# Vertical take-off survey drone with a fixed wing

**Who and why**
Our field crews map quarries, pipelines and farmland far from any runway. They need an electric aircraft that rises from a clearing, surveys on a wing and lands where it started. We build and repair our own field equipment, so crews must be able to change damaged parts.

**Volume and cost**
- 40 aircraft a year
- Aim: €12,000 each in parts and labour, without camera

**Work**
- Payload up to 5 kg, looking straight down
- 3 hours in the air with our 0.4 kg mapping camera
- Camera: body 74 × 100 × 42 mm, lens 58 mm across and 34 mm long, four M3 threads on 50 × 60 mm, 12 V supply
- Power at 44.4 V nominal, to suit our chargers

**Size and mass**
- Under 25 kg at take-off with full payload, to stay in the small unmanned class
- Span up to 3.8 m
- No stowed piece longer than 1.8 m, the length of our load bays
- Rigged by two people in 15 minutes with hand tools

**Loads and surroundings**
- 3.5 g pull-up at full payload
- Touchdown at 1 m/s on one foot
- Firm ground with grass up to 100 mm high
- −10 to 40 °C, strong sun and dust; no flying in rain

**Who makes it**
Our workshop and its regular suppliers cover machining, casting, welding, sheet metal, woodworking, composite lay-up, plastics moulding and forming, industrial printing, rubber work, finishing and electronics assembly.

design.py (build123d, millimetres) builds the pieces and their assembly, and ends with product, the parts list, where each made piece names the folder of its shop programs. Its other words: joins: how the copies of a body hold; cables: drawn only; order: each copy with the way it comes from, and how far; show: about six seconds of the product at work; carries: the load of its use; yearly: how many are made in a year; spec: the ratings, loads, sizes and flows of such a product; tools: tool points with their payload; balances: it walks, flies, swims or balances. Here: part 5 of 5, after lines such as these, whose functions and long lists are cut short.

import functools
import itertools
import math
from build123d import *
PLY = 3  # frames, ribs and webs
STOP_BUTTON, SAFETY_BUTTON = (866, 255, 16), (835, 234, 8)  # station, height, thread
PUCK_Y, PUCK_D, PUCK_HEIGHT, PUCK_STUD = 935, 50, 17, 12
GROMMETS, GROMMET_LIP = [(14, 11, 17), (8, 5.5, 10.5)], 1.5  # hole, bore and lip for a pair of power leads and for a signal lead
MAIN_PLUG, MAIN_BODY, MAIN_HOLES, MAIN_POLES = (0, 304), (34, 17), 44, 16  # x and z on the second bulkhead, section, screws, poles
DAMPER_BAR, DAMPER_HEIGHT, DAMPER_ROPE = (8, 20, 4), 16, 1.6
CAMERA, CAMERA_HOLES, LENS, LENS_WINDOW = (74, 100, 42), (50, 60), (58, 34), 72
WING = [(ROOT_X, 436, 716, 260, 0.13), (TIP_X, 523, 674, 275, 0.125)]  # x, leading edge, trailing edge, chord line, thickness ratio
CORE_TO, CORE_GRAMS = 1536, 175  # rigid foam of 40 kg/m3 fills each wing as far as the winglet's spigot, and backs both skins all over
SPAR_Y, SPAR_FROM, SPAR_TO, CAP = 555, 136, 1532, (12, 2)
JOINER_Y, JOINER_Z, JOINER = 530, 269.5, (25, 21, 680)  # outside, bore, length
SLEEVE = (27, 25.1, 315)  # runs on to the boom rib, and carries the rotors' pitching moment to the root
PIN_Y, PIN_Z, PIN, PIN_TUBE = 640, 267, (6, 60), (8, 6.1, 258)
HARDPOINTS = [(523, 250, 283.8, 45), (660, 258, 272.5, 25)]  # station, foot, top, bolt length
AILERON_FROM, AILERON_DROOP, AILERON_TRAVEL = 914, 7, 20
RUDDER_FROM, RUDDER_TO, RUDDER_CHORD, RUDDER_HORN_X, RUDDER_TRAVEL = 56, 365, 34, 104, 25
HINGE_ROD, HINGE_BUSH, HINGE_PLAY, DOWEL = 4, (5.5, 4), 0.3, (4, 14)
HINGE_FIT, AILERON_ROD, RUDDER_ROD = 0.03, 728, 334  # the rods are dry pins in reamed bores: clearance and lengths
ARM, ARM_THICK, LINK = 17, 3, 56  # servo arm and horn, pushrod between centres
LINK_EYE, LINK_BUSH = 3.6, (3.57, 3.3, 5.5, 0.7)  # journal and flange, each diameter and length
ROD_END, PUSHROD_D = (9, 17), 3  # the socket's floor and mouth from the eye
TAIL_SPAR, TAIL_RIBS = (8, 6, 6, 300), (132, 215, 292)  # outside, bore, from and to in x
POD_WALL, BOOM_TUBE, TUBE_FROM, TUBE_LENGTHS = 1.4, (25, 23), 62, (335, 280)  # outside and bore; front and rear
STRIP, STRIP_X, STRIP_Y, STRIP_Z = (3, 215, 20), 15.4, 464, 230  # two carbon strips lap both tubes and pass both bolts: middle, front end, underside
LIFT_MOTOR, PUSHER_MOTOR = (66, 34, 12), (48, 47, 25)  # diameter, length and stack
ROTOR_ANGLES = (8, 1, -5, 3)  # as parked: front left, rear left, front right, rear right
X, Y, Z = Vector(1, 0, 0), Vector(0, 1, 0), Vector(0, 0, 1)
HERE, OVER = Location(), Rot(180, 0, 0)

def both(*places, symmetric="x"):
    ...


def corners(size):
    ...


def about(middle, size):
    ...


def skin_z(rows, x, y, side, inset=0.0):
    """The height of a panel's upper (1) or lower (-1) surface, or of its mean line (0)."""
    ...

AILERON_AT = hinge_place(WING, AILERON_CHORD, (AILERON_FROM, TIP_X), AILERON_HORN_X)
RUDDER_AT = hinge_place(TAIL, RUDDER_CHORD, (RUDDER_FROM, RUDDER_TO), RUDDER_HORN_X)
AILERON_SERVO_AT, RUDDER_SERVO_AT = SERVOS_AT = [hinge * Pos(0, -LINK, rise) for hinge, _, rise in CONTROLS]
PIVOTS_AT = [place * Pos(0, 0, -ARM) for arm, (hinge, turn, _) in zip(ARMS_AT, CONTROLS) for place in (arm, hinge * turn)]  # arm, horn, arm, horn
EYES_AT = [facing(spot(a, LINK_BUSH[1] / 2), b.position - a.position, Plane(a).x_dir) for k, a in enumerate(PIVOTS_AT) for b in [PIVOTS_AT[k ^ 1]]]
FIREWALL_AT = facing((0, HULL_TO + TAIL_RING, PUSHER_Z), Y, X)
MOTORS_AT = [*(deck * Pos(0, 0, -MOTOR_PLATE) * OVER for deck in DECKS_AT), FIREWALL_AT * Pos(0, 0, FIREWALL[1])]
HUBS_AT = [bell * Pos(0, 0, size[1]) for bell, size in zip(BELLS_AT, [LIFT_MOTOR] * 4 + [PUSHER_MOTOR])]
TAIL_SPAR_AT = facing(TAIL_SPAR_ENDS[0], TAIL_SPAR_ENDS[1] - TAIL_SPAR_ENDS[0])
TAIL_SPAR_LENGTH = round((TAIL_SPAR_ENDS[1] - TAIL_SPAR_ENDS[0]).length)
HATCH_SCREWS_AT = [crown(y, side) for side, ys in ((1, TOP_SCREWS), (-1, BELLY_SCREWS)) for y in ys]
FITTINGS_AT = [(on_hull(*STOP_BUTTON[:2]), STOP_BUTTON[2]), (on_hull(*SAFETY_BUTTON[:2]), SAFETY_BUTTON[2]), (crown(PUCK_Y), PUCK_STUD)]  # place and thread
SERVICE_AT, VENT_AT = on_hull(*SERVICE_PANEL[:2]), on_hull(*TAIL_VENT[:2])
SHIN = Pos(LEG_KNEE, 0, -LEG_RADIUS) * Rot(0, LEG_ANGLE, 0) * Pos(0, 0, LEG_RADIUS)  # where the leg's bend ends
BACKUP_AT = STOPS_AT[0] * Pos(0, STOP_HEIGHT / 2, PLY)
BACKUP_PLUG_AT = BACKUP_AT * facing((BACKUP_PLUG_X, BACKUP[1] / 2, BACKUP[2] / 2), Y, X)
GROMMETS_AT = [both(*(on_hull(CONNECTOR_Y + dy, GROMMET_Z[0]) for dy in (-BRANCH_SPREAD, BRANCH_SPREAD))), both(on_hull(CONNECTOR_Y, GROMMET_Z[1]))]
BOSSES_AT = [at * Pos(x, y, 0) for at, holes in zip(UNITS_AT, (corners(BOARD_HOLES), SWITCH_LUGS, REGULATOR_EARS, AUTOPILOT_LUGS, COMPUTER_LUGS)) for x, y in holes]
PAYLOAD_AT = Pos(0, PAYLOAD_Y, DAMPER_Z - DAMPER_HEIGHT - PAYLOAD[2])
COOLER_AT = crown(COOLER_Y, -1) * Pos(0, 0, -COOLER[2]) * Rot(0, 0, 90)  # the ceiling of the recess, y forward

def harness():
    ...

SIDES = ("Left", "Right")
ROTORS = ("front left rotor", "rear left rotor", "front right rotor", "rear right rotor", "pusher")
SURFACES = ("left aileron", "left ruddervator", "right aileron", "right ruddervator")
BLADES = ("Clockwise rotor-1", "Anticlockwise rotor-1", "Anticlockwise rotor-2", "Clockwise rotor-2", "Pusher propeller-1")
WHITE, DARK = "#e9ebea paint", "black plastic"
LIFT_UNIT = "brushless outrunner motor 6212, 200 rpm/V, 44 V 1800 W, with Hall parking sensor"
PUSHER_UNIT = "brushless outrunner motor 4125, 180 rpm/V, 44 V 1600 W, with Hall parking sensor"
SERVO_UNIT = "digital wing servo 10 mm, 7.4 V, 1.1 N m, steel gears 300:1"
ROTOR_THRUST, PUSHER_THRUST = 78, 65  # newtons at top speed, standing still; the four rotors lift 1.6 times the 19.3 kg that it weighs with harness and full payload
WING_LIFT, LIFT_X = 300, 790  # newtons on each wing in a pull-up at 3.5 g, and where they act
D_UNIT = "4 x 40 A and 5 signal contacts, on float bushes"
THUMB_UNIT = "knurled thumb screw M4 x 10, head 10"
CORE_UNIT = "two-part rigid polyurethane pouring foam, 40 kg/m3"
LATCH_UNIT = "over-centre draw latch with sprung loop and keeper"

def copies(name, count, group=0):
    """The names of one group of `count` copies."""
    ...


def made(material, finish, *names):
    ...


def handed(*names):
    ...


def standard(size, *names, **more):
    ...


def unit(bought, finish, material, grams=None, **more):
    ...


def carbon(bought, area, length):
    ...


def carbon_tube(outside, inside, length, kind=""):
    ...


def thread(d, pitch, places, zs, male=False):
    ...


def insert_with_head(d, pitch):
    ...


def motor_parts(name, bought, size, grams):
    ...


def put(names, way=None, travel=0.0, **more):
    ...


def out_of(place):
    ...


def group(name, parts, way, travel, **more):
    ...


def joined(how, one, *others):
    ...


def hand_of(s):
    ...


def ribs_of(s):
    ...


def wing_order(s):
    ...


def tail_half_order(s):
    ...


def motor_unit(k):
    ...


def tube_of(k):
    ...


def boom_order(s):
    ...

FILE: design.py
def assembly_order():
    bay = [put("Battery rail-1"), put("Leg beam-1", -X, 30), put(["Battery tray-1", *copies("Battery stop", 2)], -X, 10), put("Battery rail-2", -X, 25),
           put("Bulkhead A-1", -Y, 15), put("Bulkhead B-1", Y, 15), put(["Airspeed sensor-1", "Main socket-1"], Y, 20), put(copies("Socket screw", 2), -Y, 15)]
    upper = [put("Upper hull-1"), put("Top rim-1", -Z, 130), *(put(f"Hatch insert-{k + 1}", out_of(HATCH_SCREWS_AT[k]), 15) for k in (0, 1)),
             *(step for name, (at, _) in zip(("Stop button", "Safety button", "Antenna"), FITTINGS_AT) for step in (put(f"{name}-1", out_of(at), 30), put(f"{name} nut-1", -out_of(at), 25))),
             put("Service panel-1", out_of(SERVICE_AT), 15), put("Service socket-1", out_of(SERVICE_AT), 20), put("Tail vent-1", out_of(VENT_AT), 15),
             *(put(f"{kind} grommet-{k + 1}", out_of(at), 12) for kind, places in zip(("Power", "Signal"), GROMMETS_AT) for k, at in enumerate(places))]
    below = out_of(COOLER_AT)
    lower = [put("Lower hull-1"), put(["Belly rim-1", "Controller seat-1"], Z, 110), *(put(f"Hatch insert-{k + 1}", out_of(HATCH_SCREWS_AT[k]), 15) for k in (2, 3)),
             put(copies("Seat insert", 2), below, 15)]
    cradle = [put("Cradle-1"), put([*copies("Cradle insert", len(BOSSES_AT)), *copies("Damper", 4)], -Z, 45), put(copies("Damper screw", 4), Z, 50)]
    avionics = [put("Image computer-1", path=[[0, 0, -40], [0, -30, 0], [0, 0, -120]]), put(["Power switch-1", "Servo regulator-1", "Autopilot-1"], -Z, 170),
                *group("board", [put("Power board-1"), put(copies("Branch socket", 5), -Z, 10)], -Z, 170),
                put([*copies("Board screw", 4), *copies("Unit screw", len(BOSSES_AT) - 4), *copies("Branch plug", 5)], -Z, 170),
                *group("pusher controller", [put("Speed controller-5"), put("Controller plug-5", Plane(COOLER_AT).y_dir, 12)], below, 20), put(copies("Seat screw", 2), below, 20)]
    pusher = [put("Firewall-1"), put(motor_unit(4), Y, 20), put(copies("Pusher motor screw", 4), -Y, 12), put("Lead bush-1", -Y, 15)]
    tail = [put("Tail centre-1"), put(["Tail plug-1", *copies("Tail sleeve", 2)], -Z, 25)]
    order = [*bay, put("Longeron-1", X, 30), put([f"Bulkhead {b}-1" for b in "CDEF"], -X, 40), put("Longeron-2", -X, 30),
             put("Rear shelf-1", Z, 90), put(["Satellite receiver-1", "Telemetry radio-1"], Z, 80), put("Left seam strip-1", X, 15), put("Right seam strip-1", -X, 15),
             *group("upper shell", upper, Z, 140), put(["Nose cap-1", "Tail ring-1"], -Z, 60), *group("cradle", cradle, -Z, 170),
             put("Joiner-1", X, 460), put("Joiner nose-1", X, 20), put("Joiner nose-2", -X, 20), put("Pin tube-1", X, 240), *group("lower shell", lower, -Z, 120),
             put("Pitot bush-1", -Y, 20), put("Pitot probe-1", -Y, 70), put("Pylon-1", Z, 40), put([*copies("Pylon insert", 2), "Tail socket-1"], Z, 15),
             put("Ventral fin-1", -Z, 30), put("Tail shoe-1", -Z, 10), put(copies("Firewall insert", 4), Y, 10), *group("pusher drive", pusher, Y, 20), put(copies("Firewall screw", 4), Y, 60)]
    for s, side in enumerate(SIDES):
        n, m = s + 1, hand_of(s)
        spar = m(out_of(TAIL_SPAR_AT))
        tail += [put([f"Tail spar-{n}", f"Tail dowel-{n}"], spar, 30), *group(f"{side.lower()} tail", tail_half_order(s), spar, 310)]
        order += [put(f"{side} fairing-1", m(X), 300), put([f"D socket-{n}", f"Incidence pin-{n}"], m(X), 40), put(copies("Connector screw", 2, s), m(X), 12),
                  put(f"Leg-{n}", m(X), 110), put(copies("Leg screw", 2, s), Z, 170), put(f"Foot-{n}", m(Plane(SHIN).x_dir), 20)]
    order += [*group("tail", tail, Z, 20), put(copies("Tail washer", 2), Z, 10), put(copies("Tail bolt", 2), Z, 35)]
    for s, side in enumerate(SIDES):
        order += [*group(f"{side.lower()} wing", wing_order(s), hand_of(s)(X), 230), *(put([f"Draw latch-{k}", f"Latch keeper-{k}"], Z, 20) for k in (2 * s + 1, 2 * s + 2)),
                  put(copies("Latch screw", 8, s), Z, 20), *group(f"{side.lower()} boom", boom_order(s), -Z, 40), put(copies("Boom washer", 2, s), Z, 10),
                  put([f"Front boom bolt-{s + 1}", f"Rear boom bolt-{s + 1}"], Z, 55)]
    for k, blades in enumerate(BLADES):
        order += [put(names, out_of(MOTORS_AT[k]), 25) for names in (blades, f"Hub plate-{k + 1}", copies("Hub screw", 2, k))]
    order += [*avionics, *group("payload", [put("Camera-1"), put("Payload plate-1", Z, 15), put(copies("Camera screw", 4), Z, 12)], -Z, 120), put(copies("Payload screw", 4), -Z, 100),
              put("Backup supply-1", path=[list(Plane(BACKUP_AT).y_dir * 40), [0, 50, 0], [0, 0, 120]]), put("Backup strap-1", in_place="wound"), put("Backup plug-1", out_of(BACKUP_PLUG_AT), 120),
              put(copies("Battery pad", 2), Z, 170), *group("pack", [put("Battery-1"), put("Lifting loop-1", in_place="wound")], Z, 170), put(copies("Strap", 2), in_place="wound"),
              put("Main plug-1", path=[[0, -48, 0], [0, 0, 70]]), *(put(f"Screw retainer-{k + 1}", out_of(HATCH_SCREWS_AT[k]), 10) for k in (0, 1)),
              put("Top hatch-1", Z, 40), put("Belly hatch-1", -Z, 60)]
    return order + [put(name, out_of(at), 15) for name, at in zip(("Front thumb screw-1", "Rear thumb screw-1", *copies("Hatch screw", 2)), HATCH_SCREWS_AT)]


def all_joins():
    frames, strips = [f"Bulkhead {b}-1" for b in "ABCDEF"], [f"{side} seam strip-1" for side in SIDES]
    joins = [
        *(j for shell in ("Upper hull-1", "Lower hull-1") for j in joined("glue", shell, *frames, *strips, "Nose cap-1", "Tail ring-1")),
        *(j for strip, longeron in zip(strips, copies("Longeron", 2)) for j in joined("glue", strip, longeron, *frames)),
        *joined("glue", "Upper hull-1", "Top rim-1", "Pylon-1", "Service panel-1", "Tail vent-1", "Left fairing-1", "Right fairing-1"),
        *joined("glue", "Upper hull-1", "Antenna-1", "Stop button-1", "Safety button-1"),
        *joined("glue", "Lower hull-1", "Belly rim-1", "Controller seat-1", "Ventral fin-1"), *joined("glue", "Ventral fin-1", "Tail shoe-1"),
        *(j for longeron in copies("Longeron", 2) for j in joined("glue", longeron, *frames, "Rear shelf-1")),
        *(j for rail in copies("Battery rail", 2) for j in joined("glue", rail, *frames[:2], "Leg beam-1", "Battery tray-1", *copies("Battery stop", 2))),
        *joined("glue", "Battery tray-1", "Leg beam-1", *copies("Battery pad", 2)), *joined("tie", "Battery-1", *copies("Strap", 2), "Lifting loop-1"),
        *joined("glue", "Battery tray-1", *copies("Strap", 2)),
        *joined("tie", "Backup strap-1", "Backup supply-1", "Battery stop-1"),
        *joined("glue", "Firewall-1", "Lead bush-1"), *joined("glue", "Pitot bush-1", "Nose cap-1", "Pitot probe-1"), *joined("glue", "Service panel-1", "Service socket-1"),
        *joined("snap", "Upper hull-1", *copies("Power grommet", 4), *copies("Signal grommet", 2)), *joined("solder", "Power board-1", *copies("Branch socket", 5)),
        # plugs hold by the spring of their contacts
        *joined("press", "Main socket-1", "Main plug-1"), *joined("press", "Backup supply-1", "Backup plug-1"),
        *([f"{socket}-{k + 1}", f"{plug}-{k + 1}", "press"] for socket, plug in (("Branch socket", "Branch plug"), ("Speed controller", "Controller plug")) for k in range(5)),
        # these light, cool units sit on double-sided tape, and peel off to be changed
        *joined("glue", "Bulkhead A-1", "Airspeed sensor-1"), *joined("glue", "Rear shelf-1", "Satellite receiver-1", "Telemetry radio-1"),
        *joined("glue", "Joiner-1", "Cradle-1", "Left fairing-1", "Right fairing-1", *copies("Joiner nose", 2)), *joined("glue", "Cradle-1", "Bulkhead C-1"),
        *joined("glue", "Pin tube-1", "Cradle-1", "Left fairing-1", "Right fairing-1", *copies("Incidence pin", 2)),
        # all threaded inserts are knurled, and are melted into holes 0.4 under the knurl
        *joined("press", "Top rim-1", *copies("Hatch insert", 2)), *joined("press", "Belly rim-1", *copies("Hatch insert", 2, 1)),
        *joined("press", "Pylon-1", *copies("Pylon insert", 2)), *joined("press", "Tail ring-1", *copies("Firewall insert", 4)),
        *joined("press", "Cradle-1", *copies("Cradle insert", len(BOSSES_AT))), *joined("press", "Controller seat-1", *copies("Seat insert", 2)),
        *joined("glue", "Pylon-1", "Tail socket-1"), *joined("glue", "Tail centre-1", "Tail plug-1", *copies("Tail sleeve", 2), *copies("Tail spar", 2), *copies("Tail dowel", 2))]
    for s, side in enumerate(SIDES):
        n, bushes, ribs = s + 1, copies("Hinge bush", 5, s), ribs_of(s)
        root_rib, sleeve_rib, boom_rib = ribs[-3:]
        joins += [
            *joined("glue", f"Spar web-{n}", *ribs[:4], boom_rib, *copies("Spar cap", 2, s), f"{side} wing core-1"),
            *(j for doubler in copies("Web doubler", 2, s) for j in joined("glue", doubler, f"Spar web-{n}", *copies("Spar cap", 2, s), root_rib, sleeve_rib)),
            *(j for cap in copies("Spar cap", 2, s) for j in joined("glue", cap, *ribs[-3:])),
            *(j for k, skin in enumerate(("upper", "lower"))
              for j in joined("glue", f"{side} {skin} skin-1", *ribs, f"Spar cap-{2 * s + k + 1}", f"{side} nose strip-1", f"Rear spar-{n}", f"{side} winglet-1", f"{side} wing core-1")),
            *joined("glue", f"{side} upper skin-1", f"{side} lower skin-1", f"{side} servo frame-1"), *joined("glue", f"Wing sleeve-{n}", root_rib, sleeve_rib, boom_rib),
            *joined("glue", boom_rib, f"Front hardpoint-{n}", f"Rear hardpoint-{n}"), *joined("glue", f"Rear spar-{n}", ribs[2]),
            *([holder, bush, "glue"] for holder, bush in zip((ribs[1], ribs[2], f"{side} winglet-1", f"{side} stabiliser-1", f"{side} stabiliser-1"), bushes)),
            *joined("glue", f"Aileron dowel-{n}", f"{side} inner aileron-1", f"{side} outer aileron-1"),
            *joined("glue", f"{side} inner aileron-1", f"{side} outer aileron-1"), *joined("press", f"{side} winglet-1", f"Winglet insert-{n}"),
            *joined("glue", f"{side} stabiliser-1", "Tail centre-1", f"Tail spar-{n}", f"Tail dowel-{n}"), *joined("press", f"{side} stabiliser-1", *copies("Fin insert", 2, s)),
            *joined("press", f"{side} saddle-1", *copies("Saddle insert", 2, s)), *joined("glue", f"{side} saddle-1", tube_of(2 * s), tube_of(2 * s + 1), *copies("Boom strip", 2, s)),
            *joined("glue", f"Leg-{n}", f"Foot-{n}")]
    for k in range(4):
        joins += [*joined("glue", f"Pod-{k + 1}", tube_of(k)), *joined("press", f"Pod-{k + 1}", *copies("Pod insert", 4, k)),
                  *joined("glue", f"Pushrod-{k + 1}", *copies("Rod end", 2, k))]
    return joins


def mechanism():
    bodies, joints, loops, drives = {"airframe": []}, [], [], []

    def hinge(name, on, place, axis, **more):
        joints.append({"name": name, "type": "hinge", "on": on, "moves": name, "at": list(place.position), "axis": list(axis), **more})
    for k, name in enumerate(ROTORS):
        parts = motor_unit(k)
        bodies[name] = [parts[-1], BLADES[k], f"Hub plate-{k + 1}", *copies("Hub screw", 2, k)]
        hinge(name, "airframe", HUBS_AT[k], -out_of(HUBS_AT[k]))
        rated, peak, rpm = (1.2, 1.9, 7200) if k < 4 else (1.0, 1.8, 7500)  # direct drive; the controllers hold these speeds, and the peaks at 40 A and 35 A
        drives.append({"joint": name, "by": [parts[0], parts[-1]], "rated": rated, "peak": peak, "speed": 6 * rpm})
    hinges, servos, pivots = both(AILERON_AT, RUDDER_AT), both(*SERVOS_AT), both(*PIVOTS_AT)
    for k, name in enumerate(SURFACES):
        side, n, axis = SIDES[k // 2], k // 2 + 1, Plane(hinges[k]).x_dir  # positive lifts the trailing edge
        bolts = [[f"Link {part}-{2 * k + end}" for part in ("bush", "screw", "nut")] for end in (1, 2)]
        travel = [-RUDDER_TRAVEL, RUDDER_TRAVEL] if k % 2 else [AILERON_DROOP - AILERON_TRAVEL, AILERON_DROOP + AILERON_TRAVEL]
        bodies[name] = bolts[1] + ([f"{side} ruddervator-1"] if k % 2 else [f"{side} inner aileron-1", f"{side} outer aileron-1", f"Aileron dowel-{n}"])
        bodies[f"{name} servo"] = [f"Servo output-{k + 1}", *bolts[0]]
        bodies[f"{name} pushrod"] = [f"Pushrod-{k + 1}", *copies("Rod end", 2, k)]
        hinge(f"{name} servo", "airframe", servos[k], axis, range=travel)
        hinge(f"{name} pushrod", f"{name} servo", pivots[2 * k] * Pos(LINK_BUSH[1] / 2 * (1 if k < 2 else -1), 0, 0), axis)
        hinge(name, "airframe", hinges[k], axis)
        loops.append({"between": [f"{name} pushrod", name], "at": list(both(*EYES_AT)[2 * k + 1].position), "axis": list(axis)})
        drives.append({"joint": f"{name} servo", "by": [f"Servo case-{k + 1}", f"Servo output-{k + 1}"], "rated": 0.5, "peak": 1.1, "speed": 400})
    return {"bodies": bodies, "joints": joints, "loops": loops, "drives": drives}


def flight(rotor_turns, pusher_turns, roll=0, pitch=0, yaw=0):
    """One moment of a flight. Diagonal rotors turn alike, and the pusher parks level, clear of the ground."""
    return {**{name: 360 * rotor_turns * hand + angle * (rotor_turns % 1 > 0) for name, hand, angle in zip(ROTORS, (-1, 1, 1, -1), ROTOR_ANGLES)},
            "pusher": 360 * pusher_turns,
            "left aileron servo": AILERON_DROOP + roll, "right aileron servo": AILERON_DROOP - roll, "left ruddervator servo": pitch + yaw, "right ruddervator servo": pitch - yaw}


product = {
    "name": "Fixed-wing VTOL survey drone",
    "yearly": 40,
    "pieces": {
        **made("ABS", WHITE, "Upper hull", "Lower hull", *handed("upper skin", "lower skin")),
        **made("ABS", "white plastic", *handed("seam strip", "nose strip")),
        **made("PA12", WHITE, "Top hatch", "Belly hatch", "Nose cap", "Tail ring", "Pylon", "Ventral fin", "Tail centre", "Pod", "Controller seat",
               *handed("fairing", "winglet", "inner aileron", "outer aileron", "ruddervator", "wing lid", "tail lid", "stabiliser", "tip fin", "saddle")),
        **made("PA12", "dark grey plastic", "Top rim", "Belly rim", "Cradle", "Joiner nose", "Lead bush", *handed("root rib", "sleeve rib", "boom rib", "servo frame")),
        **made("PA12", DARK, "Service panel", "Tail vent"),
        **made("plywood", "plywood", *(f"Bulkhead {b}" for b in "ABCDEF"), *(f"Rib {r}" for r in "ABCD"), "Longeron", "Battery rail", "Battery stop", "Rear shelf",
               "Spar web", "Web doubler", "Rear spar"),
        **made("phenolic laminate", DARK, "Battery tray", "Payload plate"),
        **made("aluminium 7075-T6", WHITE, "Leg"),
        **made("aluminium 7075-T6", "aluminium", "Leg beam"),
        **made("aluminium 6061-T6", "black anodised aluminium", "Motor plate", "Firewall", "Hub plate", "Front hardpoint", "Rear hardpoint"),
        **made("aluminium 6061-T6", "anodised aluminium", "Pitot bush", "Tail sleeve"),
        **made("stainless steel 303", "stainless steel", "Incidence pin"),
        **made("brass C360", "brass", "Link bush"),
        **made("rubber EPDM", "black rubber", "Tail shoe"),
        **made("foam", "black foam", "Battery pad"),
        **made("FR4", "green", "Power board"),
        # the screws of belly hatch, booms and tail have a nylon patch, which keeps their washers on them too, and other machine screws without a locknut take thread locker
        **standard("ISO7380 M3x6", "Board screw", "Unit screw", "Seat screw"),
        **standard("ISO7380 M3x8", "Damper screw", "Controller screw"),
        **standard("ISO4026 M3x5", "Rod screw"),
        **standard("ISO7380 M3x8", "Payload screw", "Camera screw", "Socket screw", "Fin screw", "Plate screw", "Firewall screw", finish="blackened steel"),
        **standard("ISO7380 M3x16", "Hub screw", finish="blackened steel"),
        **standard("ISO7380 M4x8", "Hatch screw", "Pusher motor screw", finish="blackened steel"),
        **standard("ISO7380 M4x10", "Leg screw"),
        **standard("ISO7380 M4x30", "Tail bolt", finish="blackened steel"),
        **standard(f"ISO7380 M5x{HARDPOINTS[0][3]}", "Front boom bolt", finish="blackened steel"),
        **standard(f"ISO7380 M5x{HARDPOINTS[1][3]}", "Rear boom bolt", finish="blackened steel"),
        **standard("ISO10642 M4x10", "Lift motor screw"),
        **standard("ISO4762 M2x10", "Link screw"),
        **standard("ISO10511 M2", "Link nut"),
        **standard("TAPPING 2.9x9.5", "Latch screw"),
        **standard("TAPPING 2.2x6.5", "Connector screw"),
        **standard("TAPPING 2.2x9.5", "Servo screw"),
        **standard("INSERT M3x4", "Cradle insert", "Seat insert", "Winglet insert", "Fin insert", "Pod insert", "Firewall insert"),
        **standard("INSERT M4x6", "Hatch insert"),
        "Pylon insert": insert_with_head(4, 0.7), "Saddle insert": insert_with_head(5, 0.8),
        "Joiner": carbon_tube(*JOINER), "Wing sleeve": carbon_tube(*SLEEVE, ", wound at 45 degrees"), "Pin tube": carbon_tube(*PIN_TUBE),
        "Front boom tube": carbon_tube(*BOOM_TUBE, TUBE_LENGTHS[0]), "Boom tube": carbon_tube(*BOOM_TUBE, TUBE_LENGTHS[1]),
        **{name: unit(CORE_UNIT, "white foam", "foam", CORE_GRAMS) for name in handed("wing core")},
        "Boom strip": carbon(f"pultruded carbon fibre strip {STRIP[2]} x {STRIP[0]}", STRIP[0] * STRIP[2], STRIP[1]),
        "Tail spar": carbon_tube(*TAIL_SPAR[:2], TAIL_SPAR_LENGTH), "Pushrod": carbon_tube(PUSHROD_D, 0, LINK - 2 * ROD_END[0]),
        "Aileron rod": carbon_tube(HINGE_ROD, 0, AILERON_ROD, ", ground f9"), "Ruddervator rod": carbon_tube(HINGE_ROD, 0, RUDDER_ROD, ", ground f9"),
        "Aileron dowel": carbon_tube(DOWEL[0], 0, DOWEL[1]), "Tail dowel": carbon_tube(DOWEL[0], 0, DOWEL[1]),
        "Spar cap": carbon(f"pultruded carbon fibre strip {CAP[0]} x {CAP[1]}", CAP[0] * CAP[1], SPAR_TO - SPAR_FROM),
        **motor_parts("Lift", LIFT_UNIT, LIFT_MOTOR, (115, 70, 110)),
        **motor_parts("Pusher", PUSHER_UNIT, PUSHER_MOTOR, (146, 60, 124)),
        "Clockwise rotor": unit("carbon propeller 20 x 7 in, clockwise", DARK, "carbon fibre", 45),
        "Anticlockwise rotor": unit("carbon propeller 20 x 7 in, anticlockwise", DARK, "carbon fibre", 45),
        "Pusher propeller": unit("carbon pusher propeller 17 x 10 in", DARK, "carbon fibre", 45),

        "Speed controller": unit("brushless speed controller 100 V 60 A with XT60 inlet, input capacitors, settable current and speed limits, and an active brake that lets go above 54 V",
                                 "#2b4f8f paint", "aluminium 6061-T6", 54),
        "Controller plug": unit("XT60 cable socket, 2 pole 30 A, 60 A peak", "yellow plastic", "PA6", 3.3),
        "Controller spacer": unit("nylon spacer 3.2 x 6 x 3", "white plastic", "PA6", 0.1),
        "Power switch": unit("solid-state battery switch 100 V 250 A with soft start and four M5 terminals", "dark grey paint", "aluminium 6061-T6", 68),
        "Servo regulator": unit("servo regulator 100 V in, 7.4 V 10 A out, 20 A peak, with blocking diode", "#2b4f8f paint", "aluminium 6061-T6", 28),
        "Backup supply": unit("flight control backup supply: lithium pack 2S 7.4 V 0.5 Ah with protection board and thermistor, and two fused 5 V 5 A outputs behind blocking diodes", DARK, "ABS", 45),
        "Backup plug": unit("keyed connector plug, 4 crimp contacts 5 A", "white plastic", "PA6", 1),
        "Backup strap": unit("hook-and-loop tie 12 mm", "black fabric", "fabric", 1),
        "Servo case": unit(SERVO_UNIT, "#8a1c1c paint", "aluminium 6061-T6", 26),
        "Servo output": unit(SERVO_UNIT, "black paint", "aluminium 6061-T6", 2),
        "Rod end": unit("link eye for 3 mm rod", DARK, "PA6", 0.4),
        "Hinge bush": unit("polymer plain bearing 4 x 5.5 x 4", "grey plastic", "PA6", 0.1),
        "Draw latch": unit(LATCH_UNIT, "blackened steel", "stainless steel 304", 11),
        "Latch keeper": unit(LATCH_UNIT, "blackened steel", "stainless steel 304", 3),
        "D plug": unit(f"D connector 9W4 plug, {D_UNIT}", "zinc steel", "steel DC01", 14),
        "D socket": unit(f"D connector 9W4 socket, {D_UNIT}", "zinc steel", "steel DC01", 14),
        "Angled D socket": unit(f"D connector 9W4 socket with right-angle solder cups, {D_UNIT}", "zinc steel", "steel DC01", 15),
        "Tail plug": unit("keyed servo connector plug, 6 crimp contacts 5 A", DARK, "PA6", 1),
        "Tail socket": unit("keyed servo connector socket, 6 crimp contacts 5 A", DARK, "PA6", 1),
        "Main plug": unit("anti-spark battery connector plug, 2 pole 110 A, 250 A peak", "yellow plastic", "PA6", 24),
        "Main socket": unit("anti-spark battery connector panel socket with right-angle solder cups, 2 pole 110 A, 250 A peak", "yellow plastic", "PA6", 26,
                            threads=thread(3, 0.5, [Pos(x, 0, 0) for x in about(0, MAIN_HOLES)], (-PLY, -PLY - 5))),
        "Branch socket": unit("XT60 board socket, 2 pole 30 A, 60 A peak", "yellow plastic", "PA6", 3.3),
        "Branch plug": unit("XT60 cable plug, 2 pole 30 A, 60 A peak", "yellow plastic", "PA6", 3.4),
        "Power grommet": unit(f"rubber grommet for a {GROMMETS[0][0]} mm hole", "black rubber", "rubber EPDM", 0.5),
        "Signal grommet": unit(f"rubber grommet for a {GROMMETS[1][0]} mm hole", "black rubber", "rubber EPDM", 0.2),
        "Battery": unit("lithium battery pack 12S 44.4 V 27 Ah 1200 Wh with protection board, fuse and thermistor", "#1f5fb0 plastic", "PVC", 4800),
        "Strap": unit("hook-and-loop battery strap 20 mm", "black fabric", "fabric", 8),
        "Lifting loop": unit("webbing band 25 mm", "black fabric", "fabric", 9),
        "Front thumb screw": unit(THUMB_UNIT, "blackened steel", "stainless steel 303", 4, threads=thread(4, 0.7, [HERE], (0, -10), True)),
        "Rear thumb screw": unit(THUMB_UNIT, "stainless steel", "stainless steel 303", 4, threads=thread(4, 0.7, [HERE], (0, -10), True)),
        "Screw retainer": unit("push-on retaining washer for M4", "white plastic", "PA6", 0.1),
        "Boom washer": unit("large washer ISO 7093 M5", "stainless steel", "stainless steel 304", 1.5),
        "Tail washer": unit("large washer ISO 7093 M4", "stainless steel", "stainless steel 304", 0.8),
        "Autopilot": unit("autopilot 5 V 2.5 W with two supply inputs, three inertial units, barometer and servo rail", "#e0741c plastic", "ABS", 73),
        "Image computer": unit("image and geotagging computer 12 V 5 W", "dark grey paint", "aluminium 6061-T6", 55),
        "Satellite receiver": unit("RTK satellite receiver 5 V 1 W with camera event input", "dark grey paint", "aluminium 6061-T6", 35),
        "Telemetry radio": unit("telemetry and control radio 900 MHz 5 V 1 W with antenna", "aluminium", "aluminium 6061-T6", 25),
        "Airspeed sensor": unit("differential pressure airspeed sensor 5 V", DARK, "ABS", 6),
        "Pitot probe": unit("pitot-static probe 5 mm", "stainless steel", "stainless steel 304", 8),
        "Antenna": unit("satellite antenna puck with compass, stud M12", DARK, "ASA", 30, threads=thread(PUCK_STUD, 1, [HERE], (0, -10), True)),
        "Antenna nut": unit("panel nut M12x1", "brass", "brass C360", 2, threads=thread(PUCK_STUD, 1, [HERE], (0, 3))),
        "Stop button": unit("latching motor stop push button 16 mm, 5 V", "#c0182a plastic", "PA6", 8, threads=thread(STOP_BUTTON[2], 1, [HERE], (0, -20), True)),
        "Stop button nut": unit("panel nut M16x1", "brass", "brass C360", 2, threads=thread(STOP_BUTTON[2], 1, [HERE], (0, 3))),
        "Safety button": unit("arming push button 8 mm, 5 V", DARK, "PA6", 2, threads=thread(SAFETY_BUTTON[2], 0.75, [HERE], (0, -10), True)),
        "Safety button nut": unit("panel nut M8x0.75", "brass", "brass C360", 0.6, threads=thread(SAFETY_BUTTON[2], 0.75, [HERE], (0, 2))),
        "Service socket": unit("USB-C panel socket", DARK, "PA6", 2),
        "Camera": unit("mapping camera 61 MP with 35 mm lens, 12 V 5 W", "black paint", "aluminium 6061-T6", 400, threads=thread(3, 0.5, [Pos(x, y, 0) for x, y in corners(CAMERA_HOLES)], (0, -7))),
        "Damper": unit("wire rope isolator 16 high, M3 both ends, 15 N static", "stainless steel", "stainless steel 304", 6,
                       threads=thread(3, 0.5, [HERE], (0, DAMPER_BAR[2])) + thread(3, 0.5, [HERE], (DAMPER_HEIGHT, DAMPER_HEIGHT - DAMPER_BAR[2]))),
        "Foot": unit("rubber end cap for flat bar 16 x 4", "black rubber", "rubber EPDM", 3),
    },
    **mechanism(),
    "joins": all_joins(),
    # Rails from the 44.4 V 27 Ah pack (50.4 V when full), through the main plug, the power switch and 8 AWG leads to the power board: 75 A in hover, 200 A with all motors at their limit
    #   44.4 V, 12 AWG from a 60 A fuse and a plug on the board: four lift controllers, 40 A at most, through the root and boom connectors, whose live halves are sockets; the pusher's, 35 A, in the belly
    #   5 V 3 A, 1 A fuse: autopilot, and from it the receiver, compass, radio, airspeed sensor, service socket and safety button; two more cores of its lead bring it current and voltage
    #   7.4 V 10 A, 20 A peak, from the servo regulator on an XT30, 5 A fuse: the autopilot's servo rail; the four servos stall at 7 A together
    #   12 V 3 A, 2 A fuse: image computer, and from it the camera
    # The backup supply gives 5 V to the autopilot's second input and to the servo rail. It takes over when their own rails fall, and keeps controls and radio alive for a glide of 15 minutes.
    # Each servo has its own three cores: the ailerons' in the five-core cable to each root connector, beside two controller signals; the ruddervators' through the six-way tail plug.
    # Receiver, compass, radio, airspeed sensor, service socket and camera have four cores each; the image computer passes the camera's event on to the receiver.
    # Each controller has a signal lead from the autopilot, and three phases and a parking sensor's lead to its motor.
    # Braking is electrical, and ends when the bus passes 54 V; two suppressors on the board hold spikes to 82 V. All on the bus bears 100 V, and the board's regulators lie behind a second clamp.
    # The stop button works the power switch, which cuts all five motors whatever the autopilot does; the safety button blocks controllers and servos until it is pressed.
    # After that the autopilot keeps the motors locked until the crew, standing clear, frees them by radio. The pusher's controller parks it level by the motor's sensor whenever it stops.
    # The small plugs at units, servos and motors, and the lacing that ties the leads to ribs and bulkheads, are not drawn
    "cables": harness(),
    "order": assembly_order(),
    "tools": [{"on": "Payload plate-1", "at": list(PAYLOAD_AT.position), "payload_kg": 5}],
    "carries": [{"on": ["Payload plate-1"], "newtons": 50}],
    "balances": True,
    "show": [
        {"move": flight(4, 0), "seconds": 1.5},
        {"move": flight(8, 4, pitch=12), "seconds": 1.2, "steady": True},
        {"move": flight(9.25, 8, roll=20, yaw=25), "seconds": 1.1},
        {"move": flight(9.25, 12, roll=-20, yaw=-25), "seconds": 1.2, "steady": True},
        {"move": flight(13, 13), "seconds": 1.5}],
    "spec": {"grams": 12400, "size": [3400, None, None], "volts": 44.4,
             "loads": [{"on": f"Motor plate-{k + 1}", "newtons": ROTOR_THRUST, "way": list(-out_of(at)), "at": list(at.position)} for k, at in enumerate(MOTORS_AT[:2])]  # the right side is alike
             + [{"on": "Firewall-1", "newtons": PUSHER_THRUST, "way": [0, -1, 0], "at": list(FIREWALL_AT.position)},
                {"on": "Spar web-1", "newtons": WING_LIFT, "way": [0, 0, 1], "at": [LIFT_X, SPAR_Y, skin_z(WING, LIFT_X, SPAR_Y, 0)]}]},
}
